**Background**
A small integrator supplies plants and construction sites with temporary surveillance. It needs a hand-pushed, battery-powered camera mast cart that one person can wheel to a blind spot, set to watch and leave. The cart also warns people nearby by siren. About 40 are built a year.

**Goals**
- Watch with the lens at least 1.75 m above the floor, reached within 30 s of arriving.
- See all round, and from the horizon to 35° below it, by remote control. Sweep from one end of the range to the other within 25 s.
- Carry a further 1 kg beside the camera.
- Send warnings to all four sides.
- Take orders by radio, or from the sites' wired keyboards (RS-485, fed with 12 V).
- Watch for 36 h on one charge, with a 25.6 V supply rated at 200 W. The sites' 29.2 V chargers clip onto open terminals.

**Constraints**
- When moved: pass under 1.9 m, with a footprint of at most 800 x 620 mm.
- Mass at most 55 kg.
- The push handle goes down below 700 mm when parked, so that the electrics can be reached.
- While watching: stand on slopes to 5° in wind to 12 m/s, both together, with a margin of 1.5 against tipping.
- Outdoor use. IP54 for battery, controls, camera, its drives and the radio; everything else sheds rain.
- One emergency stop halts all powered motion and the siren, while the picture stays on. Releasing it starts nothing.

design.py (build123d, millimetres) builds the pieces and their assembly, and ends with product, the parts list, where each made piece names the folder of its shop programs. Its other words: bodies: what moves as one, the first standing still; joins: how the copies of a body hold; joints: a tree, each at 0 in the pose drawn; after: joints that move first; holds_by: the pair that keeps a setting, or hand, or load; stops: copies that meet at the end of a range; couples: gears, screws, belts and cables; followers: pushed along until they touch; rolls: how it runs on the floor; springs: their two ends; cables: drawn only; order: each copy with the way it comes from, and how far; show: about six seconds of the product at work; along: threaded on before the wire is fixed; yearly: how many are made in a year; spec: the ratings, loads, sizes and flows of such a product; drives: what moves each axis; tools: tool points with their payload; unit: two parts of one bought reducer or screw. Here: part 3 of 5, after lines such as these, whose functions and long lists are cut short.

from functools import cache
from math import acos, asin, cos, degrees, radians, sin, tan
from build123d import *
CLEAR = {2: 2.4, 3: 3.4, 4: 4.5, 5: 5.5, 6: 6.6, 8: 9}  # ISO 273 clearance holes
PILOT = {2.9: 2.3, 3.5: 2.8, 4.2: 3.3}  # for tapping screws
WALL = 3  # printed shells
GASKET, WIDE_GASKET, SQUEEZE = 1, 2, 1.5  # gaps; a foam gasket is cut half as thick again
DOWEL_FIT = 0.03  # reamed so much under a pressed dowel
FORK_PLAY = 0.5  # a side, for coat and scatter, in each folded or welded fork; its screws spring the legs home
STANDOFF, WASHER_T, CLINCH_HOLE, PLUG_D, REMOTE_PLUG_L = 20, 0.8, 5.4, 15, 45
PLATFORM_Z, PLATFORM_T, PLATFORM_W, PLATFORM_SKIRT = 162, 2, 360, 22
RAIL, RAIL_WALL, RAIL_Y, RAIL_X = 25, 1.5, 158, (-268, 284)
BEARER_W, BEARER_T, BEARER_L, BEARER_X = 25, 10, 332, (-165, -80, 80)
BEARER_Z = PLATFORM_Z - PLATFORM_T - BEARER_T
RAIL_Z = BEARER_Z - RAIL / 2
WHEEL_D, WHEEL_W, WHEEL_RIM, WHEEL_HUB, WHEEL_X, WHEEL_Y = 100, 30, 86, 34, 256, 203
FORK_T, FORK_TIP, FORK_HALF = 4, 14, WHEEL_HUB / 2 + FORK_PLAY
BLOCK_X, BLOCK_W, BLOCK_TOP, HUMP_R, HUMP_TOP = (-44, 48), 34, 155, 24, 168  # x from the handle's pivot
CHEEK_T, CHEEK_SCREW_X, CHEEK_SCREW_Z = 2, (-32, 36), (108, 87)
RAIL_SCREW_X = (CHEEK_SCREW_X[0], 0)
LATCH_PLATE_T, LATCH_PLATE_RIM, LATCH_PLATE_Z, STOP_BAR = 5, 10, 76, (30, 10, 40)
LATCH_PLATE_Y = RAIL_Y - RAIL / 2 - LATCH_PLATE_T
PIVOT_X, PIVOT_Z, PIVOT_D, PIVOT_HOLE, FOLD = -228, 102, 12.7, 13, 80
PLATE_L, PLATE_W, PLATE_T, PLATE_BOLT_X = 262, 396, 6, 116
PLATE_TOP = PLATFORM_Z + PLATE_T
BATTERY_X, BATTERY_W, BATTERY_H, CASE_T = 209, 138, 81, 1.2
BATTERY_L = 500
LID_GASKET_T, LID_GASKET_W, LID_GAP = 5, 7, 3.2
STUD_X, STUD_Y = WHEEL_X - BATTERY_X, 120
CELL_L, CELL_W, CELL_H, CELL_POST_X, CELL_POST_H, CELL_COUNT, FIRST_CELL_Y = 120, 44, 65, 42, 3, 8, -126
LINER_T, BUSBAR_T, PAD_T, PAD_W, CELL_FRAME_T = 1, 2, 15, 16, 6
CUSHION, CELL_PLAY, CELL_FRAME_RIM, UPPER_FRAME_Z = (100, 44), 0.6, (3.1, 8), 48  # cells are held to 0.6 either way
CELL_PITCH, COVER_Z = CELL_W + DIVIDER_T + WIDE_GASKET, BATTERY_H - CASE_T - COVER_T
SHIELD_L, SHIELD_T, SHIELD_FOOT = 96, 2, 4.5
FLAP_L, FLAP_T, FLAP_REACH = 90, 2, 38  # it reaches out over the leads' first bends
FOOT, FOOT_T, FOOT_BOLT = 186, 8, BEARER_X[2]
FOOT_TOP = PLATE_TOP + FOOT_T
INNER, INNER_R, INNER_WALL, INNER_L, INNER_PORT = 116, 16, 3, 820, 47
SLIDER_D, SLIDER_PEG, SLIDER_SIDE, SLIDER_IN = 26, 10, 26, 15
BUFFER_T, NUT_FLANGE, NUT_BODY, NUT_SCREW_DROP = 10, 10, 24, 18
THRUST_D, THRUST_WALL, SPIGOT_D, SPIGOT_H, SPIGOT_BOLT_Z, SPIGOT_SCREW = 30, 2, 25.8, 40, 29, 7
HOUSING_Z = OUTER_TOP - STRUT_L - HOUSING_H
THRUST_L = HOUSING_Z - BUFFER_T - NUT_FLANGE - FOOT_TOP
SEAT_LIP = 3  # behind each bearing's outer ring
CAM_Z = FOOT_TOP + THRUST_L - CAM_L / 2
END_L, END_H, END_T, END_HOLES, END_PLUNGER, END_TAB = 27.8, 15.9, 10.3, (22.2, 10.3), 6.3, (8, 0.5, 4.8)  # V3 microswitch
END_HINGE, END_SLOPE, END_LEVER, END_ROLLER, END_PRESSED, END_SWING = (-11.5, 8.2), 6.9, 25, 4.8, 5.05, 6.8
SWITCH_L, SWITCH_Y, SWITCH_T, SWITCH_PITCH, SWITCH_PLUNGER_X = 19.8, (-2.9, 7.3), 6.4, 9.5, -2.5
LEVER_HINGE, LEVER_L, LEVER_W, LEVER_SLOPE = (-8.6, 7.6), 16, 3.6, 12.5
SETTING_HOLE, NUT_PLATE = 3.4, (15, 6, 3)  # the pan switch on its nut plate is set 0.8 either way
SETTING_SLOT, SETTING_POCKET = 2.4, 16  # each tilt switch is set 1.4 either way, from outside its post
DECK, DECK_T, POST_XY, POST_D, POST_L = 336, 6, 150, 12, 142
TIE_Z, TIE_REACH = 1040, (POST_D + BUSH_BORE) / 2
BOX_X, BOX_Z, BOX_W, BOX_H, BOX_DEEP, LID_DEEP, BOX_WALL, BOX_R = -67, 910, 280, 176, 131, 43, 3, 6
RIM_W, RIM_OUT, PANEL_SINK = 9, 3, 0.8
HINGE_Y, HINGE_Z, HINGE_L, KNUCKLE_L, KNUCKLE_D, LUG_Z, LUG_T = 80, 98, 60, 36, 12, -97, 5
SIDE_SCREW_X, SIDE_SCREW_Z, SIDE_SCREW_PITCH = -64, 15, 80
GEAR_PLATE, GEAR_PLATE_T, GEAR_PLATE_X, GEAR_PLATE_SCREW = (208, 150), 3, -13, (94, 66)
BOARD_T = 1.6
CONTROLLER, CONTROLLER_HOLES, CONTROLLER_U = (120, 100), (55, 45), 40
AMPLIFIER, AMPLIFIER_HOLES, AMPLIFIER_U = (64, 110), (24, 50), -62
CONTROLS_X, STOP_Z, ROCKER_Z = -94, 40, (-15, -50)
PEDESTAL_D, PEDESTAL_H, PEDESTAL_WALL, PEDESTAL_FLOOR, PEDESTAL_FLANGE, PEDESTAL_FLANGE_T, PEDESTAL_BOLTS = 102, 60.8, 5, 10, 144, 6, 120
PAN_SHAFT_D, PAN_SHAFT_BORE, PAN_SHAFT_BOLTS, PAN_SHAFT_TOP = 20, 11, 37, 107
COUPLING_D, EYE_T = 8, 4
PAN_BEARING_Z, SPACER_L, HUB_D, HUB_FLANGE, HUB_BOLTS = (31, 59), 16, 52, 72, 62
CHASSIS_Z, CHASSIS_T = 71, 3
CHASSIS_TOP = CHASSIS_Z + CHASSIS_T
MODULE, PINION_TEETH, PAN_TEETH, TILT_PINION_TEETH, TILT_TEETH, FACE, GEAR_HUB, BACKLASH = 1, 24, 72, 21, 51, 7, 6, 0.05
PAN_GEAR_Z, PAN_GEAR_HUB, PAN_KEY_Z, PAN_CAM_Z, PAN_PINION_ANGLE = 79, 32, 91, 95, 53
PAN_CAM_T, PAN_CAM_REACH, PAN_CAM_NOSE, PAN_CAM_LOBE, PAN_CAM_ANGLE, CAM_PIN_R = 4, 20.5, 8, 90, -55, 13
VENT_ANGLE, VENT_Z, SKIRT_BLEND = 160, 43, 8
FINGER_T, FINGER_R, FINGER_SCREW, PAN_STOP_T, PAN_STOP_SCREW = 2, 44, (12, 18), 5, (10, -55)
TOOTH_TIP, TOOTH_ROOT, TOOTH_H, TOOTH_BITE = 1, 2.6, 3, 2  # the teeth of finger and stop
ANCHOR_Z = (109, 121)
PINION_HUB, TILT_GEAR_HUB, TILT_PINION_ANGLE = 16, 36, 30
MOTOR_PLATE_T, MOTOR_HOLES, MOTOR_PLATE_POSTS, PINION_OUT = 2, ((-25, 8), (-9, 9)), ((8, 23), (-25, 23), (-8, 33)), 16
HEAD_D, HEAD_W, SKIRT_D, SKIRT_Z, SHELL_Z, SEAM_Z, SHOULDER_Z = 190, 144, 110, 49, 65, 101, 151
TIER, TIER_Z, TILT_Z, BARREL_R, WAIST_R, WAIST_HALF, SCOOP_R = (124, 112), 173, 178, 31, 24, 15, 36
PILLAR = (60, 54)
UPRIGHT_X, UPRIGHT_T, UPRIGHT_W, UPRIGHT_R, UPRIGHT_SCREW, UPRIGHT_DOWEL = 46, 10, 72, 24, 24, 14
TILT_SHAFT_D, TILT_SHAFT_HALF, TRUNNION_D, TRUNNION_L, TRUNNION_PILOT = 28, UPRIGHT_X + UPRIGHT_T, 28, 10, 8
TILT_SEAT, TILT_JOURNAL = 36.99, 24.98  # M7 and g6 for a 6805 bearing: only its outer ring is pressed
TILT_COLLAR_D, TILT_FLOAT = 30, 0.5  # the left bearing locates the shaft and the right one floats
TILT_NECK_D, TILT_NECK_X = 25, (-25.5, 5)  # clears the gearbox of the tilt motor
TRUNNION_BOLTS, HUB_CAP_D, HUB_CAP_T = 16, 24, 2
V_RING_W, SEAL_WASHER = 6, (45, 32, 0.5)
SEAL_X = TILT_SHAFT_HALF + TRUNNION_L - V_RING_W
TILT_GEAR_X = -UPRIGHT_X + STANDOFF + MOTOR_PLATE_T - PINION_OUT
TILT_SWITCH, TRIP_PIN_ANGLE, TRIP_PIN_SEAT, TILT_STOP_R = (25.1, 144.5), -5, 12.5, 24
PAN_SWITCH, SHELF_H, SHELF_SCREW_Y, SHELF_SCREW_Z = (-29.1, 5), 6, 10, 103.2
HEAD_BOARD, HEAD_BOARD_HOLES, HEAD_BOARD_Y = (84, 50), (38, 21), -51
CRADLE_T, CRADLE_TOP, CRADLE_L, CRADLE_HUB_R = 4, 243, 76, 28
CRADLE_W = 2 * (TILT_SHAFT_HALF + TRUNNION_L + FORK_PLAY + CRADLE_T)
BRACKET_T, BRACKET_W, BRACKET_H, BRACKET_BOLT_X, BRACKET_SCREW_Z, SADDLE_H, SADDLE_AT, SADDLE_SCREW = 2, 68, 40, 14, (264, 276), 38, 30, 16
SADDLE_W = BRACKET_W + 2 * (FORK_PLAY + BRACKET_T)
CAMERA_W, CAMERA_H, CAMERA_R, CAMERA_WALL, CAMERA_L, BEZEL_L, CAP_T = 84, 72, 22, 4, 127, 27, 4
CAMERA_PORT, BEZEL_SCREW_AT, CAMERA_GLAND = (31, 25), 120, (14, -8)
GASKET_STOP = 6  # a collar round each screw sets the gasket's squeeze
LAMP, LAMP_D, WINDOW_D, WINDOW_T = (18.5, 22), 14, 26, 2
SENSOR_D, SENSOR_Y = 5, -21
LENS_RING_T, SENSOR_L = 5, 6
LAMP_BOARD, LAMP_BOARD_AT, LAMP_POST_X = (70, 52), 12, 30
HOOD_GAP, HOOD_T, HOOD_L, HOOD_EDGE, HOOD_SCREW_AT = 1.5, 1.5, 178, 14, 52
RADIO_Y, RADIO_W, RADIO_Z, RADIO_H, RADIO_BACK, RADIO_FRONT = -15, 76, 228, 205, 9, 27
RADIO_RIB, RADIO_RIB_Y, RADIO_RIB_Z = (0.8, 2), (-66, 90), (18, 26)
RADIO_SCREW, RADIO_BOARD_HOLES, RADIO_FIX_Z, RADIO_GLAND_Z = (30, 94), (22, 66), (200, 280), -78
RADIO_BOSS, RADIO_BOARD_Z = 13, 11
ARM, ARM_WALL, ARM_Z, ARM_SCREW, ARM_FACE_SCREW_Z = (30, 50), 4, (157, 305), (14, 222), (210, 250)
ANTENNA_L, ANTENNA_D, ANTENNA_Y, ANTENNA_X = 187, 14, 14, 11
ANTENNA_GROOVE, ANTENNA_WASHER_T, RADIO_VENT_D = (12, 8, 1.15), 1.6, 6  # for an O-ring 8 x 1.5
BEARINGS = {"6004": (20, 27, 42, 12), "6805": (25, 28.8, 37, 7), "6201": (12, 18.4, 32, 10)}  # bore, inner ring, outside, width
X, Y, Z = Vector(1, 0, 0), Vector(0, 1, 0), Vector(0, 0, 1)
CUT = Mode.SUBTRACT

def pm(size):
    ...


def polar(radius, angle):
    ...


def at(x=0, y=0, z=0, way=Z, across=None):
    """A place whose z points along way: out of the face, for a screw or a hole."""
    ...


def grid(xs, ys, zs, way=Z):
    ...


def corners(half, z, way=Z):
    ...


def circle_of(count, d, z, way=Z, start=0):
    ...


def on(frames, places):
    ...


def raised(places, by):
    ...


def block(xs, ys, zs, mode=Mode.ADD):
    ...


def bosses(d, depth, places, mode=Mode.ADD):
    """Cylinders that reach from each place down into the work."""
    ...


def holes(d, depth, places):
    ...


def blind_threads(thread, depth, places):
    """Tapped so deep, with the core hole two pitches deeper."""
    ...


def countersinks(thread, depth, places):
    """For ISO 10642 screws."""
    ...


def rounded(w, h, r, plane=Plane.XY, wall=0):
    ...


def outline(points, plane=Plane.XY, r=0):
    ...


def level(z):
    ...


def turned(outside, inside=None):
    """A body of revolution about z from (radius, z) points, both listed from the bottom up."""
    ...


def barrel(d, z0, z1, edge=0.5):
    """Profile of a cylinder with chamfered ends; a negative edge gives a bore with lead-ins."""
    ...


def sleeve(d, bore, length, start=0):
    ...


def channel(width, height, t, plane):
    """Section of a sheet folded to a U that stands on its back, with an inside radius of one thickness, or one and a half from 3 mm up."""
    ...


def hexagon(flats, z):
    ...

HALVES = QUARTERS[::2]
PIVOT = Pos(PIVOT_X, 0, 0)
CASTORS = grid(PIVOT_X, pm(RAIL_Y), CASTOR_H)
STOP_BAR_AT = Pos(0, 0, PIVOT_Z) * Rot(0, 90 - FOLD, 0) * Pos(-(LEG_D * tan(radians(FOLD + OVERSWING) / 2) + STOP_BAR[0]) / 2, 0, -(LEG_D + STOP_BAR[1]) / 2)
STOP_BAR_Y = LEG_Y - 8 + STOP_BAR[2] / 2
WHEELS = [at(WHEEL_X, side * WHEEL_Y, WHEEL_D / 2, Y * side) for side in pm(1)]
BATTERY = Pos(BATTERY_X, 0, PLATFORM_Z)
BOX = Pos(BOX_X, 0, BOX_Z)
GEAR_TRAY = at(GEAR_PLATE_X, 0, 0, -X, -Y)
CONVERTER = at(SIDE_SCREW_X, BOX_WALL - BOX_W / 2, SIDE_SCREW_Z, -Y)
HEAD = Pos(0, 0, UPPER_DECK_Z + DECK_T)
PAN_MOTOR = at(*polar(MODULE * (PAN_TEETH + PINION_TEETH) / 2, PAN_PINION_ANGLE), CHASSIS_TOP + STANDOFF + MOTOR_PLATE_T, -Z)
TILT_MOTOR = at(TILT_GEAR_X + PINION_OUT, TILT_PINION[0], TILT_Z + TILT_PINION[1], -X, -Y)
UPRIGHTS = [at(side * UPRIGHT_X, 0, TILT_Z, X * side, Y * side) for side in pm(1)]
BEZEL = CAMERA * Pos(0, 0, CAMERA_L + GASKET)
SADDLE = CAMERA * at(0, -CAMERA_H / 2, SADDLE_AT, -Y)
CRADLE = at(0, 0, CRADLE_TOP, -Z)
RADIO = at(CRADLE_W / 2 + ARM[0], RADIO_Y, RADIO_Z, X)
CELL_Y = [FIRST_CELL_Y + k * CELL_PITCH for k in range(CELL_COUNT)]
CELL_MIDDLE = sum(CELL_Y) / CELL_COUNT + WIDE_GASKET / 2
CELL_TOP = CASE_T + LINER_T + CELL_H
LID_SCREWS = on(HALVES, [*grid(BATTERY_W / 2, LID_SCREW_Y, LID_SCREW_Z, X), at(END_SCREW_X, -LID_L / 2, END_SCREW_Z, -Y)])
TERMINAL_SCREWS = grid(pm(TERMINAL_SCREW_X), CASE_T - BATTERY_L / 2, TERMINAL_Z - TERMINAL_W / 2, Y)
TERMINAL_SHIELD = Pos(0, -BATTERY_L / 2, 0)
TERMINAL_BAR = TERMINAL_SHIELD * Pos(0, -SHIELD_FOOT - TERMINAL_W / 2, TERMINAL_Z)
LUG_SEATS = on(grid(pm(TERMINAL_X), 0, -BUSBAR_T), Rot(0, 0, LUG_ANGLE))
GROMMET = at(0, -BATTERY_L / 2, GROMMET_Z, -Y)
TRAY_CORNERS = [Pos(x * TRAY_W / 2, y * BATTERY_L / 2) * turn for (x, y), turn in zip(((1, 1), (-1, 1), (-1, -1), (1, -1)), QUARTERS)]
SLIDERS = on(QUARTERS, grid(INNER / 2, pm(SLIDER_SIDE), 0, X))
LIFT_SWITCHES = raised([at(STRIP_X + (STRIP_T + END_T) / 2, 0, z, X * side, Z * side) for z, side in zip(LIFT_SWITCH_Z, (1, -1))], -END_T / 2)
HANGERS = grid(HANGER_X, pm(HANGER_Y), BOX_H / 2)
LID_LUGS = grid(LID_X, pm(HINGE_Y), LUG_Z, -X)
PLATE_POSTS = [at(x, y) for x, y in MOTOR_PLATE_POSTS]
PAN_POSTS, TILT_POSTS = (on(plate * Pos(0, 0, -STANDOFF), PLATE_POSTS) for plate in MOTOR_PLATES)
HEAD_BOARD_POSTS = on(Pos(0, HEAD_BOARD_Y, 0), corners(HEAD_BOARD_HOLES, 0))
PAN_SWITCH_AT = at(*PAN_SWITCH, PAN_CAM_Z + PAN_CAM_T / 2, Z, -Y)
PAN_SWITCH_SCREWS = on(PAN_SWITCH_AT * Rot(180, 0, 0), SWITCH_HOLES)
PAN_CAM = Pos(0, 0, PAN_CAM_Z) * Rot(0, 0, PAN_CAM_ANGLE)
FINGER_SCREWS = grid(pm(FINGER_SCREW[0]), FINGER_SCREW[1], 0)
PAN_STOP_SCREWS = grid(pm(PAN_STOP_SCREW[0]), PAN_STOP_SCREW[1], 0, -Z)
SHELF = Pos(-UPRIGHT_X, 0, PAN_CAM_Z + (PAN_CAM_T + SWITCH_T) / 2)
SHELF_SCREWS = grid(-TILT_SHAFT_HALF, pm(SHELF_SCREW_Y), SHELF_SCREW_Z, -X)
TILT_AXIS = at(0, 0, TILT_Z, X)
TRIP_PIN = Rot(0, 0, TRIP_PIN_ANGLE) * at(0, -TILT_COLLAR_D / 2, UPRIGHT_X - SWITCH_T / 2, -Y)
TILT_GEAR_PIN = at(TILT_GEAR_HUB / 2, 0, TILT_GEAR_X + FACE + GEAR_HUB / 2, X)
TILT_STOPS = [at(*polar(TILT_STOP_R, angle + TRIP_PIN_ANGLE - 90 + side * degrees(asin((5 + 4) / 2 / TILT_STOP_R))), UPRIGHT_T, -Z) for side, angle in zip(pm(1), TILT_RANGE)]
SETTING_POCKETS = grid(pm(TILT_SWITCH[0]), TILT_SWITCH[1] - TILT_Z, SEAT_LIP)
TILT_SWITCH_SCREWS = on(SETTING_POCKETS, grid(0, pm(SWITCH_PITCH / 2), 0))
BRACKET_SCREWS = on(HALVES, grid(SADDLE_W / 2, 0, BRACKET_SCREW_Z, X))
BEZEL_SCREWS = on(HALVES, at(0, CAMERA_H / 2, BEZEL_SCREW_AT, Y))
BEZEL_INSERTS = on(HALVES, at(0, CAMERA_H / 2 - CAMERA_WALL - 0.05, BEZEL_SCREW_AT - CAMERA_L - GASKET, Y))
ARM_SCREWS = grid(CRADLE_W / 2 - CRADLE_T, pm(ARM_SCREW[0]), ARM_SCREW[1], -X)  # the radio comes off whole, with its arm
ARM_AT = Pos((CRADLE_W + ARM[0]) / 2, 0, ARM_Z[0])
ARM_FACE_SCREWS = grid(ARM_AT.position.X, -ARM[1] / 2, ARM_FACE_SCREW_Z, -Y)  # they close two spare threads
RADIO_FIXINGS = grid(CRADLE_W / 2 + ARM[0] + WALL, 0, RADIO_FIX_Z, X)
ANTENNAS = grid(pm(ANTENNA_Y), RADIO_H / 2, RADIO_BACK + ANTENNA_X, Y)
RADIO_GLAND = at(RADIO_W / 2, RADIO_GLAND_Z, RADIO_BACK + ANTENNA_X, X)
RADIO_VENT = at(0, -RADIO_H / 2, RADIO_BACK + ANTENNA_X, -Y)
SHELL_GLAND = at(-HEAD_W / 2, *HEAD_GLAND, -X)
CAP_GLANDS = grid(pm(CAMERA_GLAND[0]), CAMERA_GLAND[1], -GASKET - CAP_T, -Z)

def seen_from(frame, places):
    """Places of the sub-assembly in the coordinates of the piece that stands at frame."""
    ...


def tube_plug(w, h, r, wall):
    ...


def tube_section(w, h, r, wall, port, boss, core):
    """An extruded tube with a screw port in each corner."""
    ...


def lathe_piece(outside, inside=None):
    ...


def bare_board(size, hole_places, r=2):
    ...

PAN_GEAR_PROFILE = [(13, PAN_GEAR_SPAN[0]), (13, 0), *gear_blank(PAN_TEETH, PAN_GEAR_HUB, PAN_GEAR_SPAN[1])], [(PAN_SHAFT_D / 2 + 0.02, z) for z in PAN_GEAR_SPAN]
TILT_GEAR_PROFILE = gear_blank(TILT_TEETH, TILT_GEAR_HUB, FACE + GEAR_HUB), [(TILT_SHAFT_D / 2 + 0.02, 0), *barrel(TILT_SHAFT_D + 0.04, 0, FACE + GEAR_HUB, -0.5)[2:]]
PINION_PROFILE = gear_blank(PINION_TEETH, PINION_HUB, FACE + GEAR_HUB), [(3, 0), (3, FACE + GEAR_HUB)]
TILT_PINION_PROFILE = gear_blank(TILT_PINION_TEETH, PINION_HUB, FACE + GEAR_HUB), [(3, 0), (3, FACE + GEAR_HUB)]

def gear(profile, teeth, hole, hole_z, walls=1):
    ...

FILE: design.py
def make_pan_gear():
    with BuildPart() as wheel:
        add(gear(PAN_GEAR_PROFILE, PAN_TEETH, 4, PAN_KEY_Z - PAN_GEAR_Z))
        holes(CLEAR[3], FACE, raised(FINGER_SCREWS, FACE))
        holes(3 - DOWEL_FIT, 6, Pos(0, 0, -PAN_GEAR_Z) * PAN_CAM * Pos(CAM_PIN_R, 0))
    return wheel.part


def both_sides(half):
    return [*half, *[(-x, y) for x, y in half[::-1]]]


def make_pan_stop_finger():
    """Stands still under the pan gear."""
    with BuildPart() as finger:
        extrude(outline(both_sides([(8, -18), (18, -8), (18, 22), (8, FINGER_R - 8), (TOOTH_ROOT / 2, FINGER_R - TOOTH_H), (TOOTH_TIP / 2, FINGER_R)])), FINGER_T)
        holes(26.3, FINGER_T, at(0, 0, FINGER_T))
        holes(3, FINGER_T, raised(FINGER_SCREWS, FINGER_T))
    return finger.part


def make_pan_stop():
    """Turns with the chassis, and meets the finger from either side."""
    tip, (x, y) = TOOTH_BITE - FINGER_R, PAN_STOP_SCREW
    with BuildPart() as stop:
        extrude(outline(both_sides([(x + 7, y - 7), (x + 7, y + 7), (TOOTH_ROOT / 2, tip - TOOTH_H), (TOOTH_TIP / 2, tip)])), PAN_STOP_T)
        holes(4, PAN_STOP_T, PAN_STOP_SCREWS)
    return stop.part


def make_pan_cam():
    """Its lobe holds the home switch closed from 64 degrees to the plus stop, and leaves it open from there to the minus stop."""
    base, nose_r, half = PAN_GEAR_HUB / 2, PAN_CAM_REACH - PAN_CAM_NOSE, PAN_CAM_LOBE / 2
    ramp = degrees(acos((base - PAN_CAM_NOSE) / nose_r))
    with BuildPart() as cam:
        with BuildSketch():
            with BuildLine():
                ThreePointArc(polar(base, half + ramp), (-base, 0), polar(base, -half - ramp))
                ThreePointArc(polar(PAN_CAM_REACH, -half), (PAN_CAM_REACH, 0), polar(PAN_CAM_REACH, half))
                for side in pm(1):
                    nose = ThreePointArc(*[Vector(polar(nose_r, side * half)) + Vector(polar(PAN_CAM_NOSE, side * (half + k * ramp))) for k in (0, 0.5, 1)])
                    Line(nose @ 1, polar(base, side * (half + ramp)))
            make_face()
            Circle(PAN_SHAFT_D / 2 + 0.1, mode=CUT)
        extrude(amount=PAN_CAM_T)
        holes(3.2, PAN_CAM_T, at(CAM_PIN_R, 0, PAN_CAM_T))
    return cam.part


def make_tilt_gear():
    return gear(TILT_GEAR_PROFILE, TILT_TEETH, 3, FACE + GEAR_HUB / 2, walls=2)


@cache
def make_pinion():
    return gear(PINION_PROFILE, PINION_TEETH, 3, FACE + GEAR_HUB / 2)


def make_tilt_pinion():
    return gear(TILT_PINION_PROFILE, TILT_PINION_TEETH, 3, FACE + GEAR_HUB / 2)


def head_plan(z, inset=0):
    with BuildSketch(level(z)) as plan:
        Circle(HEAD_D / 2 - inset)
        Rectangle(HEAD_W - 2 * inset, HEAD_D + 2, mode=Mode.INTERSECT)
        fillet(plan.vertices(), 14 - inset)
    return plan.sketch


def make_chassis():
    with BuildPart() as chassis:
        extrude(head_plan(0, 2 * WALL), CHASSIS_T)
        holes(37, CHASSIS_T, at(0, 0, CHASSIS_T))
        holes(CLEAR[4], CHASSIS_T, circle_of(4, HUB_BOLTS, CHASSIS_T) + corners((UPRIGHT_X + UPRIGHT_T / 2, UPRIGHT_SCREW), CHASSIS_T) + PAN_STOP_SCREWS)
        holes(3.9, CHASSIS_T, corners(PILLAR, CHASSIS_T))
        holes(4, CHASSIS_T, corners((UPRIGHT_X + UPRIGHT_T / 2, UPRIGHT_DOWEL), CHASSIS_T))
        holes(3, CHASSIS_T, raised(HEAD_BOARD_POSTS, CHASSIS_T) + on(Pos(0, 0, -CHASSIS_Z), PAN_POSTS))
    return chassis.part


def make_motor_plate():
    """It shifts on its screws to set the gears' mesh."""
    with BuildPart() as plate:
        extrude(outline([(-31, -14), (14, -14), (14, 27), (-3, 38), (-14, 38), (-31, 27)], r=3), MOTOR_PLATE_T)
        holes(11, MOTOR_PLATE_T, at(0, 0, MOTOR_PLATE_T))
        holes(CLEAR[3], MOTOR_PLATE_T, grid(*MOTOR_HOLES, MOTOR_PLATE_T) + raised(PLATE_POSTS, MOTOR_PLATE_T))
    return plate.part


@cache
def make_head_motor():
    """Worm gear motor 46 x 32 with a Hall encoder on its tail; origin on the mounting face, on the output shaft."""
    with BuildPart() as motor:
        extrude(rounded(46, 32, 3, Plane((-8.5, 0, 0), X, Z)), -25)
        bosses(24.4, 31, at(-31.5, 0, -12.5, X))
        bosses(20, 6, at(-62.5, 0, -12.5, X))
        bosses(10, 0.8, at(0, 0, 0.8))
        holes(6.1, 22, at(0, 0, 1))
        holes(3, 5, grid(*MOTOR_HOLES, 0))
    return motor.part


@cache
def make_head_motor_shaft():
    with BuildPart() as shaft:
        turned(barrel(6, -20.9, 14, 0.4))
        block((2.5, 4), pm(3), (3, 14), CUT)
    return shaft.part


def make_head_board():
    return bare_board(HEAD_BOARD, corners(HEAD_BOARD_HOLES, 0))


def make_switch_shelf():
    """Carries the home switch, the eye that turns the slip ring's rotor, and the peg to which the rotor's leads are tied."""
    anchor, (low, high) = UPRIGHT_X - TIE_REACH, (z - SHELF.position.Z for z in ANCHOR_Z)
    with BuildPart() as shelf:
        block((0, 22), pm(15), (0, SHELF_H))
        extrude(outline([(20, 0), (28, 0), (28, low - 2), (32, low), (anchor, low), (anchor, low + EYE_T), (24, low + EYE_T), (24, SHELF_H), (20, SHELF_H)], Plane.XZ), 5, both=True)
        bosses(POST_D, high - low, at(anchor, 0, high))
        bosses(POST_D, EYE_T, at(UPRIGHT_X, 0, low + EYE_T))
        holes(COUPLING_D, EYE_T, at(UPRIGHT_X, 0, low + EYE_T))
        holes(PILOT[2.9], UPRIGHT_T + 11, seen_from(SHELF, SHELF_SCREWS))
        holes(SETTING_HOLE, SWITCH_T + SHELF_H, seen_from(SHELF, PAN_SWITCH_SCREWS))
    return shelf.part


def make_lower_shell():
    top, floor = SEAM_Z - WIDE_GASKET, SHELL_Z + 2.5
    with BuildPart() as shell:
        extrude(head_plan(SHELL_Z), top - SHELL_Z)
        fillet(shell.edges().group_by(Axis.Z)[0], 3)
        extrude(head_plan(top, WALL + 0.4), 5)  # lip inside the upper shell
        extrude(head_plan(floor, WALL), top - 3 - floor, mode=CUT)
        extrude(head_plan(top - 3, WALL + 2), 8, mode=CUT)
        add(sleeve(SKIRT_D, PEDESTAL_D + 2, SHELL_Z - SKIRT_Z, SKIRT_Z))
        fillet([e for e in shell.edges().filter_by(GeomType.CIRCLE).filter_by_position(Axis.Z, SHELL_Z - 0.1, SHELL_Z + 0.1) if abs(e.radius - SKIRT_D / 2) < 0.1], SKIRT_BLEND)
        bosses(10, CHASSIS_Z - floor, corners(PILLAR, CHASSIS_Z))
        holes(4, CHASSIS_Z - SHELL_Z, corners(PILLAR, CHASSIS_Z))
        holes(HUB_FLANGE + 2, floor - SHELL_Z, at(0, 0, floor))
    return shell.part


def make_shell_gasket():
    with BuildPart() as gasket:
        extrude(head_plan(0, 0.2), SQUEEZE * WIDE_GASKET)
        extrude(head_plan(0, WALL + 0.2), SQUEEZE * WIDE_GASKET, mode=CUT)
    return gasket.part


def head_skin(inset):
    """Shoulder, tier and waisted barrel of the upper shell, or the room inside them."""
    half, big, small = TIER[0] / 2 - inset, BARREL_R - inset, WAIST_R - inset
    side = [(big - 2, half), (big, half - 2), (big, WAIST_HALF + inset + 2), (small, WAIST_HALF + inset)]
    with BuildPart() as skin:
        extrude(head_plan(SEAM_Z, inset), SHOULDER_Z - inset - SEAM_Z)
        fillet(skin.edges().group_by(Axis.Z)[-1], 5 - inset)
        extrude(rounded(2 * half, TIER[1] - 2 * inset, 10 - inset, level(SEAM_Z)), TIER_Z - inset - SEAM_Z)
        fillet(skin.edges().group_by(Axis.Z)[-1], 4 - inset)
        with Locations(TILT_AXIS):
            add(lathe_piece([(r, -z) for r, z in side] + side[::-1]))
        holes(2 * (SCOOP_R + inset), 20, on(HALVES, at(half + 20, 0, TILT_Z, X)))  # room for the cradle's hubs
    return skin.part


def make_upper_shell():
    ends, (washer, bore, t) = on(HALVES, at(TIER[0] / 2, 0, TILT_Z, X)), SEAL_WASHER
    with BuildPart() as shell:
        add(head_skin(0))
        add(head_skin(WALL), mode=CUT)
        bosses(9, SHOULDER_Z - 1 - CHASSIS_TOP, corners(PILLAR, SHOULDER_Z - 1))
        holes(PILOT[3.5], 13, corners(PILLAR, CHASSIS_TOP, -Z))
        bosses(washer + 6, TIER[0] / 2 - TILT_SHAFT_HALF - 1, ends)
        holes(washer + 0.5, TIER[0] / 2 - SEAL_X + t, ends)
        holes(bore, 2 * WALL, ends)
        holes(10.3, WALL, SHELL_GLAND)
    return shell.part


# ---------------------------------------------------------------- tilt joint
def make_bearing_post():
    """Origin on the tilt axis, on the inner face."""
    half, foot = UPRIGHT_W / 2, CHASSIS_TOP - TILT_Z
    with BuildPart() as post:
        with BuildSketch():
            Polygon((-half, foot), (half, foot), (half, -22), (UPRIGHT_R, -12), (UPRIGHT_R, 0), (-UPRIGHT_R, 0), (-UPRIGHT_R, -12), (-half, -22), align=None)
            Circle(UPRIGHT_R)
        extrude(amount=UPRIGHT_T)
        holes(TILT_SEAT, UPRIGHT_T - SEAT_LIP, at(0, 0, UPRIGHT_T))
        holes(BEARINGS["6805"][2] - 3, UPRIGHT_T, at(0, 0, UPRIGHT_T))
        blind_threads(4, 10, grid(pm(UPRIGHT_SCREW), foot, UPRIGHT_T / 2, -Y))
        holes(4 - DOWEL_FIT, 13, grid(pm(UPRIGHT_DOWEL), foot, UPRIGHT_T / 2, -Y))
        holes(4 - DOWEL_FIT, UPRIGHT_T, raised(TILT_STOPS, UPRIGHT_T))
        holes(3, UPRIGHT_T, seen_from(UPRIGHTS[0], TILT_POSTS))
        holes(8, HEAD_W, seen_from(UPRIGHTS[0], SHELL_GLAND))  # camera cable
        holes(SETTING_POCKET, UPRIGHT_T - SEAT_LIP, raised(SETTING_POCKETS, UPRIGHT_T - SEAT_LIP))
        with BuildSketch():
            with Locations(*raised(TILT_SWITCH_SCREWS, -SEAT_LIP)):
                SlotCenterToCenter(SETTING_SLOT, CLEAR[2])
        extrude(amount=SEAT_LIP, mode=CUT)
        holes(CLEAR[3], UPRIGHT_T, seen_from(UPRIGHTS[0], SHELF_SCREWS))
    return post.part


def tilt_shaft_profile(journal=TILT_JOURNAL):
    left, gear, right = -UPRIGHT_X - SEAT_LIP, TILT_GEAR_X + FACE + GEAR_HUB, UPRIGHT_X + SEAT_LIP - TILT_FLOAT
    return [*barrel(journal, -TILT_SHAFT_HALF, left)[:2], (journal / 2, left), *barrel(TILT_SHAFT_D, left, gear)[:2], (TILT_SHAFT_D / 2, gear), *barrel(TILT_COLLAR_D, gear, right, 0.2)[:2],
            *barrel(TILT_COLLAR_D, gear, right, 1)[2:], (journal / 2, right), *barrel(journal, right, TILT_SHAFT_HALF)[2:]]


def make_tilt_shaft():
    ends = [at(0, 0, side * TILT_SHAFT_HALF, Z * side) for side in pm(1)]
    with BuildPart() as shaft:
        turned(tilt_shaft_profile())
        add(sleeve(TILT_COLLAR_D, TILT_NECK_D, TILT_NECK_X[1] - TILT_NECK_X[0], TILT_NECK_X[0]), mode=CUT)
        holes(TRUNNION_PILOT, 5, ends)
        blind_threads(4, 12, on(ends, circle_of(4, TRUNNION_BOLTS, 0, start=45)))
        holes(5 - DOWEL_FIT, TRIP_PIN_SEAT + 3, raised(TRIP_PIN, 1))
        holes(3, TILT_GEAR_HUB, TILT_GEAR_PIN)
    return shaft.part


TRUNNION_PROFILE = [*barrel(TRUNNION_PILOT - 0.1, -3, 0)[:2], (TRUNNION_PILOT / 2 - 0.05, 0), *barrel(TRUNNION_D, 0, TRUNNION_L, 0.6)]


def make_trunnion():
    with BuildPart() as trunnion:
        turned(TRUNNION_PROFILE)
        holes(CLEAR[4], TRUNNION_L, circle_of(4, TRUNNION_BOLTS, TRUNNION_L, start=45))
    return trunnion.part


def make_trunnion_v_ring():
    """Drawn as fitted, its lip bent back by 1.5 against the seal washer at z = 0; it seals though the shell stands 1 off centre."""
    r = TRUNNION_D / 2
    return lathe_piece([(r + 4, 0), (r + 4, 0.5), (r + 1.2, 2), (r + 3, 2.4), (r + 2.2, V_RING_W)], [(r + 3.2, 0), (r - 0.4, 1.6), (r - 0.4, V_RING_W)])


def make_hub_cap():
    with BuildPart() as cap:
        bosses(HUB_CAP_D, HUB_CAP_T, at(0, 0, HUB_CAP_T))
        holes(CLEAR[4], HUB_CAP_T, circle_of(4, TRUNNION_BOLTS, HUB_CAP_T, start=45))
    return cap.part


def make_cradle():
    """Drawn upside down, as it lies on the brake."""
    drop, half = CRADLE_TOP - TILT_Z, CRADLE_L / 2
    with BuildPart() as cradle:
        extrude(channel(CRADLE_W, drop + CRADLE_HUB_R + 1, CRADLE_T, Plane.XZ), half, both=True)
        with BuildSketch(Plane.YZ):
            Polygon((-half, 0), (half, 0), (half, 12), (CRADLE_HUB_R, drop), (-CRADLE_HUB_R, drop), (-half, 12), align=None)
            with Locations((0, drop)):
                Circle(CRADLE_HUB_R)
            with BuildLine(mode=Mode.PRIVATE):
                arc = CenterArc((0, drop), 22, 215, 110)
            SlotArc(arc, 5, mode=CUT)
        extrude(amount=CRADLE_W, both=True, mode=Mode.INTERSECT)
        holes(CLEAR[4], CRADLE_W, on(at(0, 0, drop, X), circle_of(4, TRUNNION_BOLTS, CRADLE_W / 2, start=45)))
        holes(CLEAR[5], CRADLE_T, grid(pm(BRACKET_BOLT_X), 0, CRADLE_T))
        holes(CLEAR[4], CRADLE_T, seen_from(CRADLE, ARM_SCREWS))
    return cradle.part

# ---------------------------------------------------------------- camera
def waisted_bracket(width, height, foot, waist):
    with BuildPart() as bracket:
        extrude(channel(width, height, BRACKET_T, Plane.XZ), foot, both=True)
        extrude(outline([(-foot, 0), (foot, 0), (foot, 6), (waist, height - 8), (waist, height), (-waist, height), (-waist, height - 8), (-foot, 6)], Plane.YZ), width, both=True, mode=Mode.INTERSECT)
    return bracket.part


def make_lower_bracket():
    with BuildPart() as bracket:
        add(waisted_bracket(BRACKET_W, BRACKET_H, 27, 20))
        holes(CLEAR[5], BRACKET_T, grid(pm(BRACKET_BOLT_X), 0, BRACKET_T))
        holes(CLEAR[5], 2 * BRACKET_T + FORK_PLAY, on(Pos(0, 0, -CRADLE_TOP), BRACKET_SCREWS))
    return bracket.part


def make_upper_bracket():
    with BuildPart() as bracket:
        add(waisted_bracket(SADDLE_W, SADDLE_H, 30, 23))
        holes(CLEAR[4], BRACKET_T, grid(0, pm(SADDLE_SCREW), BRACKET_T))
        holes(CLEAR[5], BRACKET_T, seen_from(SADDLE, BRACKET_SCREWS))
    return bracket.part


def camera_outline(z, out=0):
    return rounded(CAMERA_W + 2 * out, CAMERA_H + 2 * out, CAMERA_R + out, level(z))


def camera_section(core=2.5):
    return tube_section(CAMERA_W, CAMERA_H, CAMERA_R, CAMERA_WALL, CAMERA_PORT, 10, core)


def make_camera_body():
    with BuildPart() as body:
        extrude(camera_section(), CAMERA_L)
        holes(3, 9, corners(CAMERA_PORT, 0, -Z))
        holes(4, CAMERA_WALL, [at(0, CAMERA_H / 2, HOOD_SCREW_AT, Y), *grid(0, -CAMERA_H / 2, [SADDLE_AT + z for z in pm(SADDLE_SCREW)], -Y)])
        countersinks(3, CAMERA_WALL, BEZEL_SCREWS)
    return body.part


def make_camera_gasket():
    with BuildPart() as gasket:
        extrude(camera_section(GASKET_STOP + 0.2), SQUEEZE * GASKET)
    return gasket.part


def make_bezel():
    inside = CAMERA_H / 2 - CAMERA_WALL
    posts = grid(pm(LAMP_POST_X), 0, LAMP_BOARD_AT + BOARD_T, -Z)
    with BuildPart() as bezel:
        extrude(camera_outline(0), BEZEL_L)
        fillet(bezel.edges().group_by(Axis.Z)[-1], 3)
        extrude(camera_outline(0, -CAMERA_WALL), BEZEL_L - CAMERA_WALL, mode=CUT)
        for side in pm(1):  # tongues that reach into the body
            block(pm(9), (side * (inside - 5.5), side * (inside - 0.05)), (-14, 0))
            block(pm(9), (side * (inside - 5.5), side * (inside + 1)), (0, 8))
        bosses(8, BEZEL_L - LAMP_BOARD_AT - CAMERA_WALL, posts)
        holes(4, 6, posts + BEZEL_INSERTS)  # M3 inserts
        holes(LAMP_D + 0.2, CAMERA_WALL, corners(LAMP, BEZEL_L))
        holes(SENSOR_D + 0.3, CAMERA_WALL, at(0, SENSOR_Y, BEZEL_L))
        holes(WINDOW_D + 2, WINDOW_T, at(0, 0, BEZEL_L))
        holes(WINDOW_D - 6, CAMERA_WALL, at(0, 0, BEZEL_L))
    return bezel.part


def make_rear_cap():
    with BuildPart() as cap:
        extrude(camera_outline(-GASKET), -CAP_T)
        fillet(cap.edges().group_by(Axis.Z)[0], 2)
        bosses(GASKET_STOP, GASKET, corners(CAMERA_PORT, 0))
        holes(CLEAR[3], GASKET + CAP_T, corners(CAMERA_PORT, 0))
        holes(10.3, CAP_T, CAP_GLANDS)
    return cap.part


def make_hood():
    top, back = CAMERA_H / 2 + HOOD_GAP + HOOD_T, 4
    with BuildPart() as hood:
        extrude(camera_outline(back, HOOD_GAP + HOOD_T), HOOD_L - back)
        extrude(camera_outline(back, HOOD_GAP), HOOD_L - back, mode=CUT)
        for z in (HOOD_SCREW_AT, 2 * HOOD_SCREW_AT):  # saddle ribs on the body
            extrude(camera_outline(z, HOOD_GAP + 1), 6, both=True)
        extrude(camera_outline(0), CAMERA_L, mode=CUT)
        side = [(HOOD_EDGE, back - 20), (top + 20, back - 20), (top + 20, HOOD_L), (HOOD_EDGE + 14, HOOD_L), (HOOD_EDGE, HOOD_L - 30)]
        extrude(outline(side, Plane.YZ, 8), CAMERA_W, both=True, mode=Mode.INTERSECT)
        holes(CLEAR[4], HOOD_GAP + HOOD_T, at(0, top, HOOD_SCREW_AT, Y))
    return hood.part


def make_lamp_board():
    with BuildPart() as board:
        add(bare_board(LAMP_BOARD, grid(pm(LAMP_POST_X), 0, 0), 12))
        holes(18, BOARD_T, at(0, 0, BOARD_T))
    return board.part


def make_camera_module():
    with BuildPart() as module:
        add(bare_board((68, 38), grid(pm(LAMP_POST_X), 0, 0)))
        block(pm(9), pm(9), (BOARD_T, 12))
        turned([(6, 12), (6, 24), (7, 24), (7, 31)])  # M12 x 0.5 lens
        holes(9, 1, at(0, 0, 31))
        for x in pm(CAMERA_GLAND[0]):  # supply and network sockets
            block((x - 7, x + 7), (-14, -2), (-8, 0))
    return module.part


def make_camera_window():
    return sleeve(WINDOW_D, 0, WINDOW_T)


def make_lens_ring():
    return sleeve(19.5, 14, LENS_RING_T)


def make_lamp_lens():
    with BuildPart() as lens:
        turned([(3, -10), (LAMP_D / 2, -CAMERA_WALL), (LAMP_D / 2, 0), (3, 1)])
    return lens.part


def make_light_sensor():
    """Tells the camera when to switch its lamps on; its rim stops behind the bezel's wall."""
    r = SENSOR_D / 2
    return lathe_piece([(r + 0.5, -SENSOR_L), (r + 0.5, -CAMERA_WALL), (r, -CAMERA_WALL), *barrel(SENSOR_D, -SENSOR_L, 0, 0.3)[2:]])


# ---------------------------------------------------------------- radio
def make_radio_arm():
    with BuildPart() as arm:
        extrude(rounded(*ARM, ARM_WALL + 0.5, wall=ARM_WALL), ARM_Z[1] - ARM_Z[0])
        holes(4, CRADLE_T + ARM_WALL, seen_from(ARM_AT, ARM_SCREWS + ARM_FACE_SCREWS))
        holes(4, WALL + ARM_WALL, seen_from(ARM_AT, RADIO_FIXINGS))
        holes(HUB_CAP_D + 1, ARM_WALL, at(-ARM[0] / 2, 0, TILT_Z - ARM_Z[0], -X))
    return arm.part


def make_arm_plug():
    return tube_plug(*ARM, ARM_WALL + 0.5, ARM_WALL)


def make_radio_case():
    with BuildPart() as case:
        extrude(rounded(RADIO_W, RADIO_H, 8), RADIO_BACK)
        fillet(case.edges().group_by(Axis.Z)[0], 3)
        extrude(rounded(RADIO_W - 2 * WALL, RADIO_H - 2 * WALL, 5, level(WALL)), RADIO_BACK, mode=CUT)
        for d, places, z in ((RADIO_BOSS, RADIO_SCREW, RADIO_BACK), (8, RADIO_BOARD_HOLES, RADIO_BOARD_Z)):
            bosses(d, z - WALL, corners(places, z))
            holes(PILOT[2.9], z - 1.5, corners(places, z))
        holes(CLEAR[4], WALL, seen_from(RADIO, RADIO_FIXINGS))
    return case.part


def make_radio_gasket():
    with BuildPart() as gasket:
        extrude(tube_section(RADIO_W, RADIO_H, 8, WALL, RADIO_SCREW, RADIO_BOSS, GASKET_STOP + 0.2), SQUEEZE * WIDE_GASKET)
    return gasket.part


def make_radio_cover():
    rim, top = RADIO_BACK + WIDE_GASKET, RADIO_BACK + RADIO_FRONT
    with BuildPart() as cover:
        extrude(rounded(RADIO_W, RADIO_H, 8, level(rim)), top - rim)
        fillet(cover.edges().group_by(Axis.Z)[-1], 4)
        extrude(rounded(RADIO_W - 2 * WALL, RADIO_H - 2 * WALL, 5, level(RADIO_BACK)), RADIO_FRONT - WALL, mode=CUT)
        bosses(RADIO_BOSS, top - WALL - rim, corners(RADIO_SCREW, top - WALL))
        bosses(GASKET_STOP, WIDE_GASKET, corners(RADIO_SCREW, rim))
        with Locations(*grid(pm(RADIO_W / 2), sum(RADIO_RIB_Y) / 2, RADIO_RIB_Z)):
            Box(2 * RADIO_RIB[0], RADIO_RIB_Y[1] - RADIO_RIB_Y[0], RADIO_RIB[1])
        holes(7, RADIO_FRONT - WALL, corners(RADIO_SCREW, top))
        holes(CLEAR[3], RADIO_FRONT, corners(RADIO_SCREW, top))
        holes(6.5, WALL, ANTENNAS)  # SMA bulkhead
        holes(10.3, WALL, RADIO_GLAND)
        holes(RADIO_VENT_D, WALL, RADIO_VENT)
    return cover.part


def make_radio_vent():
    """Plug with a membrane across its bore; its flange seats on the cover at z = 0."""
    r, bore = RADIO_VENT_D / 2, RADIO_VENT_D / 4
    return lathe_piece([(r - 0.5, -WALL), (r, 1 - WALL), (r, 0), (r + 1.5, 0), (r + 1.5, 1.5)], [(bore, -WALL), (bore, 0), (0, 0), (0, 0.3), (bore, 0.3), (bore, 1.5)])


def make_radio_board():
    with BuildPart() as board:
        add(bare_board((52, 140), corners(RADIO_BOARD_HOLES, 0)))
        block(pm(16), (0, 50), (BOARD_T, 5))  # screening can
        block(pm(8), (-68, -48), (BOARD_T, 15))  # RJ45 socket
    return board.part


def make_antenna():
    r = ANTENNA_D / 2
    with BuildPart() as antenna:
        turned([(3.175, -9), (3.175, 0), (r + 0.5, 0), (r + 0.5, 3), (r - 1, 4), (r - 1, 14), (r, 16), (r, 115), (r - 2.5, 140), (r - 3, ANTENNA_L)])
        fillet(antenna.edges().group_by(Axis.Z)[-1], 3)
        add(sleeve(*ANTENNA_GROOVE), mode=CUT)
    return antenna.part


# ---------------------------------------------------------------- standard parts
CAP_HEAD = {2: 3.8, 3: 5.5, 4: 7, 5: 8.5, 6: 10, 8: 13}
BUTTON_HEAD = {3: 5.7, 4: 7.6, 5: 9.5, 6: 10.5, 8: 14}
NUT = {3: (5.5, 2.4, 4), 5: (8, 4.7, 6.2), 6: (10, 5.2, 7), 8: (13, 6.8, 9.2)}  # flats, hexagon, height with the nylon ring


@cache
def standard(name):
    """A fastener by its catalogue name."""
    kind, size = name.split()
    d, length = (*map(float, size.lstrip("M").split("x")), 0)[:2]
    r = d / 2
    shank = [(0.39 * d, -length), (r, 0.11 * d - length)]
    with BuildPart() as part:
        if kind == "ISO4762":
            turned([*shank, (r, 0), (CAP_HEAD[d] / 2, 0), *barrel(CAP_HEAD[d], 0, d, d / 10)[2:]])
            extrude(hexagon(0.8 * d, d), -0.55 * d, mode=CUT)
        elif kind == "ISO7380":
            head = BUTTON_HEAD[d] / 2
            turned([*shank, (r, 0), (head, 0), (head, 0.08 * d), (0.9 * head, 0.22 * d), (0.7 * head, 0.41 * d), (0.44 * head, 0.55 * d)])
            extrude(hexagon(0.6 * d, 0.55 * d), -0.33 * d, mode=CUT)
        elif kind == "ISO10642":
            turned([*shank, (r, -0.62 * d), (1.12 * d, 0)])
            extrude(hexagon(0.62 * d, 0), -0.44 * d, mode=CUT)
        elif kind == "ISO4026":
            turned([*shank, (r, 0)])
            extrude(hexagon(r, 0), -0.65 * d, mode=CUT)
        elif kind == "TAPPING":
            turned([(0.1 * d, -length), (r, 0.8 * d - length), (r, 0), (0.95 * d, 0), (0.95 * d, 0.48 * d), (0.62 * d, 0.83 * d)])
            block(pm(r), pm(0.1 * d), (0.4 * d, d), CUT)
            block(pm(0.1 * d), pm(r), (0.4 * d, d), CUT)
        elif kind == "ISO10511":
            flats, body, height = NUT[d]
            extrude(hexagon(flats, 0), body)
            turned([(0.47 * flats, body), (0.4 * flats, height)])
            holes(d, height, at(0, 0, height))
        elif kind == "DIN1587":
            extrude(hexagon(10, 0), 4.8)
            bosses(9.5, 7.2, at(0, 0, 12))
            fillet(part.edges().group_by(Axis.Z)[-1], 4.5)
            holes(d, 7.2, at(way=-Z))
        elif kind == "INSERT":
            add(sleeve(d + 1, d, length, -length))
        elif kind == "CLINCH":
            turned([(CLINCH_HOLE / 2, -0.9), (CLINCH_HOLE / 2, 0), (3.95, 0), (3.95, 2)], [(r, -0.9), (r, 2)])
        elif kind == "NYLON":
            add(sleeve(9, 4.3, WASHER_T))
        elif kind == "ISO7089":
            add(sleeve(2 * d, d + 0.4, ANTENNA_WASHER_T))
        elif kind == "ISO8752":
            turned(barrel(d, 0, length, d / 10), [(0.3 * d, 0), (0.3 * d, length)])
            block((0, d), pm(0.1), (0, length), CUT)
        elif kind == "ORING":
            Torus((d + length) / 2, length / 2)
        elif kind == "STUD":
            turned([(r, 0), *barrel(d, 0, length, 0.6)[2:]])
        else:  # dowel pin
            turned(barrel(d, 0, length, d / 10))
    return part.part


def inner_ring(bearing):
    bore, ring, _, width = BEARINGS[bearing]
    return sleeve(ring, bore, width)


def outer_ring(bearing):
    _, ring, outside, width = BEARINGS[bearing]
    return lathe_piece(barrel(outside, 0, width, 0.3), [(outside / 2 - 3, 0), (outside / 2 - 3, 0.3), (ring / 2 + 0.05, 0.3), (ring / 2 + 0.05, width - 0.3), (outside / 2 - 3, width - 0.3), (outside / 2 - 3, width)])


@cache
def make_standoff():
    with BuildPart() as standoff:
        turned(barrel(6.49, 0, STANDOFF, 0.44))
        extrude(Rot(0, 0, 30) * hexagon(5.5, 0), STANDOFF, mode=Mode.INTERSECT)
        turned([*barrel(3, -6, 0, 0.3)[:2], (1.5, -0.75), (1.18, -0.75), (1.18, 0)])  # stud with its undercut
        holes(3, 6, at(0, 0, STANDOFF))
    return standoff.part


def make_shaft_nut():
    with BuildPart() as nut:
        turned([(16, 0), (16, 4), (13, 6)], [(PAN_SHAFT_D / 2, 0), (PAN_SHAFT_D / 2, 6)])
        with PolarLocations(16, 4):
            Box(4, 4, 12, mode=CUT)
    return nut.part


# ---------------------------------------------------------------- where each copy stands, body by body
CHEEK_Y = RAIL_Y + BLOCK_W / 2 + CHEEK_T
CELL_POSTS = [at(x, y, CELL_TOP + CELL_POST_H) for y in CELL_Y for x in pm(CELL_POST_X)]
BATTERY_GASKET_Z = BATTERY_H - CASE_T - LID_GASKET_T
TERMINALS = on(BATTERY * TERMINAL_BAR, LUG_SEATS)
SPINDLE_TOP = Pos(0, 0, HOUSING_Z + SEAT_LIP)
THRUST_TOP = Pos(0, 0, FOOT_TOP + THRUST_L)
CONTROLLER_AT = BOX * GEAR_TRAY * Pos(CONTROLLER_U, 0, GEAR_PLATE_T)
AMPLIFIER_AT = BOX * GEAR_TRAY * Pos(AMPLIFIER_U, 0, GEAR_PLATE_T)
CONTROLLER_POSTS = on(CONTROLLER_AT, corners(CONTROLLER_HOLES, 0))
HEAD_POSTS = on(HEAD, raised(HEAD_BOARD_POSTS, CHASSIS_TOP) + PAN_POSTS + TILT_POSTS)
LAMP_POSTS = on(HEAD * BEZEL, grid(pm(LAMP_POST_X), 0, LAMP_BOARD_AT, -Z))
TILT_ENDS = on(HEAD, UPRIGHTS)
PAN_SHAFT_OUT = HEAD * PAN_MOTOR * Rot(0, 0, -9.5)  # turned so that the teeth mesh
TILT_SHAFT_OUT = HEAD * TILT_MOTOR * Rot(0, 0, 180 / TILT_PINION_TEETH)
TILT_SWITCHES = [at(UPRIGHT_X - SWITCH_T / 2, side * TILT_SWITCH[0], TILT_SWITCH[1], X * side, Z) for side in pm(1)]
HEAD_SWITCHES = raised(on(HEAD, [PAN_SWITCH_AT, *TILT_SWITCHES]), -SWITCH_T / 2)
LEVER_AXIS, END_AXIS = at(*LEVER_HINGE, SWITCH_T / 2, -Z), at(*END_HINGE, END_T / 2, -Z)
END_LEVERS = list(zip(on(LIFT_SWITCHES, END_AXIS), (END_PRESSED, 0)))  # the lowered mast presses the first
RAILS = [Pos(0, -RAIL_Y, RAIL_Z) * Rot(180, 0, 0), Pos(0, RAIL_Y, RAIL_Z)]
STOP_BUTTON = BOX * at(CONTROLS_X, BOX_W / 2, STOP_Z, Y)
CONVERTER_FIXINGS = on(BOX * CONVERTER, corners(SIDE_SCREW_PITCH / 2, BOX_WALL - PANEL_SINK))
SHELL_FIXINGS = on(HEAD, corners(PILLAR, SHELL_Z, -Z))
HANGER_FIXINGS = on(BOX, on(HANGERS, at(0, 0, -BOX_WALL, -Z)))
ANTENNA_FIXINGS = on(HEAD * RADIO, on(ANTENNAS, at(0, 0, -WALL, -Z)))
BOX_LID_SCREWS = on(BOX, raised(LID_LUGS, LUG_T))
CONNECTORS = {"Head": "A-coded, 5 x 4 A", "Siren": "T-coded, 4 x 12 A", "Lift": "Y-coded, 4 x 6 A and 4 x 0.5 A"}  # IEC 61076-2 M12


def on_cheeks(xs, zs, y=CHEEK_Y, out=1):
    return [p for side in pm(1) for p in on(PIVOT, grid(xs, side * y, zs, Y * side * out))]


def pinion_body(shaft, name):
    pinion = shaft * at(0, 0, PINION_OUT, -Z)
    return {name: [pinion], "Pinion set screw": [pinion * at(7.5, 0, FACE + GEAR_HUB / 2, X)]}


BODIES = {
    "cart": {
        "Rail": RAILS,
        "Rail nut bar": RAILS,
        "Rail plug": grid(RAIL_X[1], pm(RAIL_Y), RAIL_Z, X),
        "Bearer": grid(BEARER_X, 0, BEARER_Z),
        "Axle beam": [at(WHEEL_X, 0, BEARER_Z)],
        "Fork leg": [at(WHEEL_X, y + dy, WHEEL_D / 2, -Y) for y in pm(WHEEL_Y) for dy in (-FORK_HALF, FORK_HALF + FORK_T)],
        "Platform": [at(0, 0, PLATFORM_Z, -Z)],
        "Platform screw": grid(BEARER_X[0], pm(STUD_Y), PLATFORM_Z),
        "Wheel sleeve": WHEELS,
        "Wheel bolt": raised(WHEELS, FORK_HALF + FORK_T),
        "Lock nut M8": on(WHEELS, at(0, 0, -FORK_HALF - FORK_T, -Z)) + grid(pm(PLATE_BOLT_X), 0, PLATFORM_Z - PLATFORM_T, -Z),
        "Near corner block": [at(PIVOT_X, -RAIL_Y)],
        "Far corner block": [at(PIVOT_X, RAIL_Y)],
        "Cheek": grid(PIVOT_X, (CHEEK_T - CHEEK_Y, CHEEK_Y), 0, -Y),
        "Cheek bolt": on_cheeks(CHEEK_SCREW_X[1], RAIL_Z),
        "Cheek screw": on_cheeks(CHEEK_SCREW_X, CHEEK_SCREW_Z),
        "Rail screw": on_cheeks(RAIL_SCREW_X, RAIL_Z),
        "Lock nut M5": on_cheeks(CHEEK_SCREW_X[1], RAIL_Z, LATCH_PLATE_Y, -1) + grid(BATTERY_X - STUD_X, pm(STUD_Y), PLATFORM_Z - PLATFORM_T, -Z) + grid(WHEEL_X, pm(STUD_Y), BEARER_Z, -Z),
        "Castor post": grid(PIVOT_X, pm(RAIL_Y), 0),
        "Latch plate": grid(PIVOT_X, (-LATCH_PLATE_Y, LATCH_PLATE_Y + LATCH_PLATE_T), 0, -Y),
        "Handle stop": on(grid(PIVOT_X, pm(STOP_BAR_Y), 0), STOP_BAR_AT),
        "Castor stem": CASTORS,
        "Handle axle": [at(PIVOT_X, 0, PIVOT_Z, Y)],
        "Cross tube": [at(PIVOT_X, 0, PIVOT_Z, Y)],
        "Base plate": [at(0, 0, PLATFORM_Z)],
        "Plate bolt": grid(pm(PLATE_BOLT_X), 0, PLATE_TOP),
        "Battery tray": [BATTERY],
        "Battery stud": on(BATTERY, grid(STUD_X, pm(STUD_Y), CASE_T, -Z)),
        "Short battery stud": on(BATTERY, grid(-STUD_X, pm(STUD_Y), CASE_T, -Z)),
        "Battery lid nut": on(BATTERY, on(LID_SCREWS, at(0, 0, -2 * CASE_T - FORK_PLAY, -Z))),
        "Corner seal": on(BATTERY, TRAY_CORNERS),
        "Battery liner": raised(BATTERY, CASE_T),
        "Terminal cover": raised(BATTERY, COVER_Z),
        "Cell divider": on(BATTERY, grid(0, [y - CELL_W / 2 for y in (*CELL_Y, CELL_Y[-1] + CELL_PITCH)], CASE_T + LINER_T, -Y)),
        "Battery gasket": raised(BATTERY, BATTERY_GASKET_Z),
        "Cell frame": on(BATTERY * Pos(0, CELL_MIDDLE, CASE_T + LINER_T), grid(0, 0, (0, UPPER_FRAME_Z))),
        "Cell cushion": on(BATTERY * Pos(0, CELL_W / 2 + WIDE_GASKET, CASE_T + LINER_T), grid(0, CELL_Y, (UPPER_FRAME_Z + CELL_FRAME_T) / 2, -Y)),
        "Cell": on(BATTERY, grid(0, CELL_Y, CASE_T + LINER_T)),
        "Busbar": [BATTERY * at(CELL_POST_X * (-1) ** k, y + CELL_PITCH / 2, CELL_TOP + CELL_POST_H) for k, y in enumerate(CELL_Y[:-1])],
        "Cable lug": on(BATTERY, [CELL_POSTS[0], CELL_POSTS[-2] * HALVES[1]]) + TERMINALS,
        "Cell screw": on(BATTERY, raised(CELL_POSTS, BUSBAR_T)),
        "Cell pad": [BATTERY * at(0, CELL_MIDDLE, COVER_Z - PAD_T)],
        "Battery manager": [BATTERY * at(14, -195, CASE_T + LINER_T)],
        "Fuse holder": [BATTERY * at(-CELL_POST_X, -195, CASE_T + LINER_T)],
        "Grommet": [BATTERY * GROMMET],
        "Terminal shield": [BATTERY * TERMINAL_SHIELD],
        "Terminal bar": [BATTERY * TERMINAL_BAR],
        "Terminal bar screw": on(BATTERY, TERMINAL_SCREWS),
        "Insert M5": TERMINALS,
        "Terminal screw": raised(TERMINALS, BUSBAR_T),
        "Terminal flap": [BATTERY * at(0, -BATTERY_L / 2 - SHIELD_FOOT - FLAP_REACH / 2, BATTERY_H, -Z)],
        "Battery lid": [BATTERY * at(0, 0, BATTERY_H, -Z)],
        "Battery lid screw": on(BATTERY, LID_SCREWS),
        "Rating plate": on(BATTERY, grid(4, (-205, -145), BATTERY_H)),
        "Foot flange": [at(0, 0, PLATE_TOP)],
        "Foot screw": corners(INNER_PORT, PLATE_TOP, -Z) + corners(FOOT_BOLT, FOOT_TOP),
        "Inner tube": [at(0, 0, FOOT_TOP)],
        "Upper slider": on(Pos(0, 0, FOOT_TOP + INNER_L - SLIDER_IN), SLIDERS),
        "Trip cam": [at(0, 0, CAM_Z)],
        "Foot spigot": [at(0, 0, FOOT_TOP)],
        "Spigot screw": grid(pm(SPIGOT_SCREW), 0, PLATE_TOP, -Z),
        "Thrust tube": [at(0, 0, FOOT_TOP)],
        "Thrust tube bolt": [at(0, THRUST_D / 2, FOOT_TOP + SPIGOT_BOLT_Z, Y)],
        "Lock nut M6": [at(0, -THRUST_D / 2, FOOT_TOP + SPIGOT_BOLT_Z, -Y)],
        "Spindle nut": [THRUST_TOP],
        "Spindle nut screw": on(THRUST_TOP, on(HALVES, at(0, THRUST_D / 2, -NUT_SCREW_DROP, Y))),
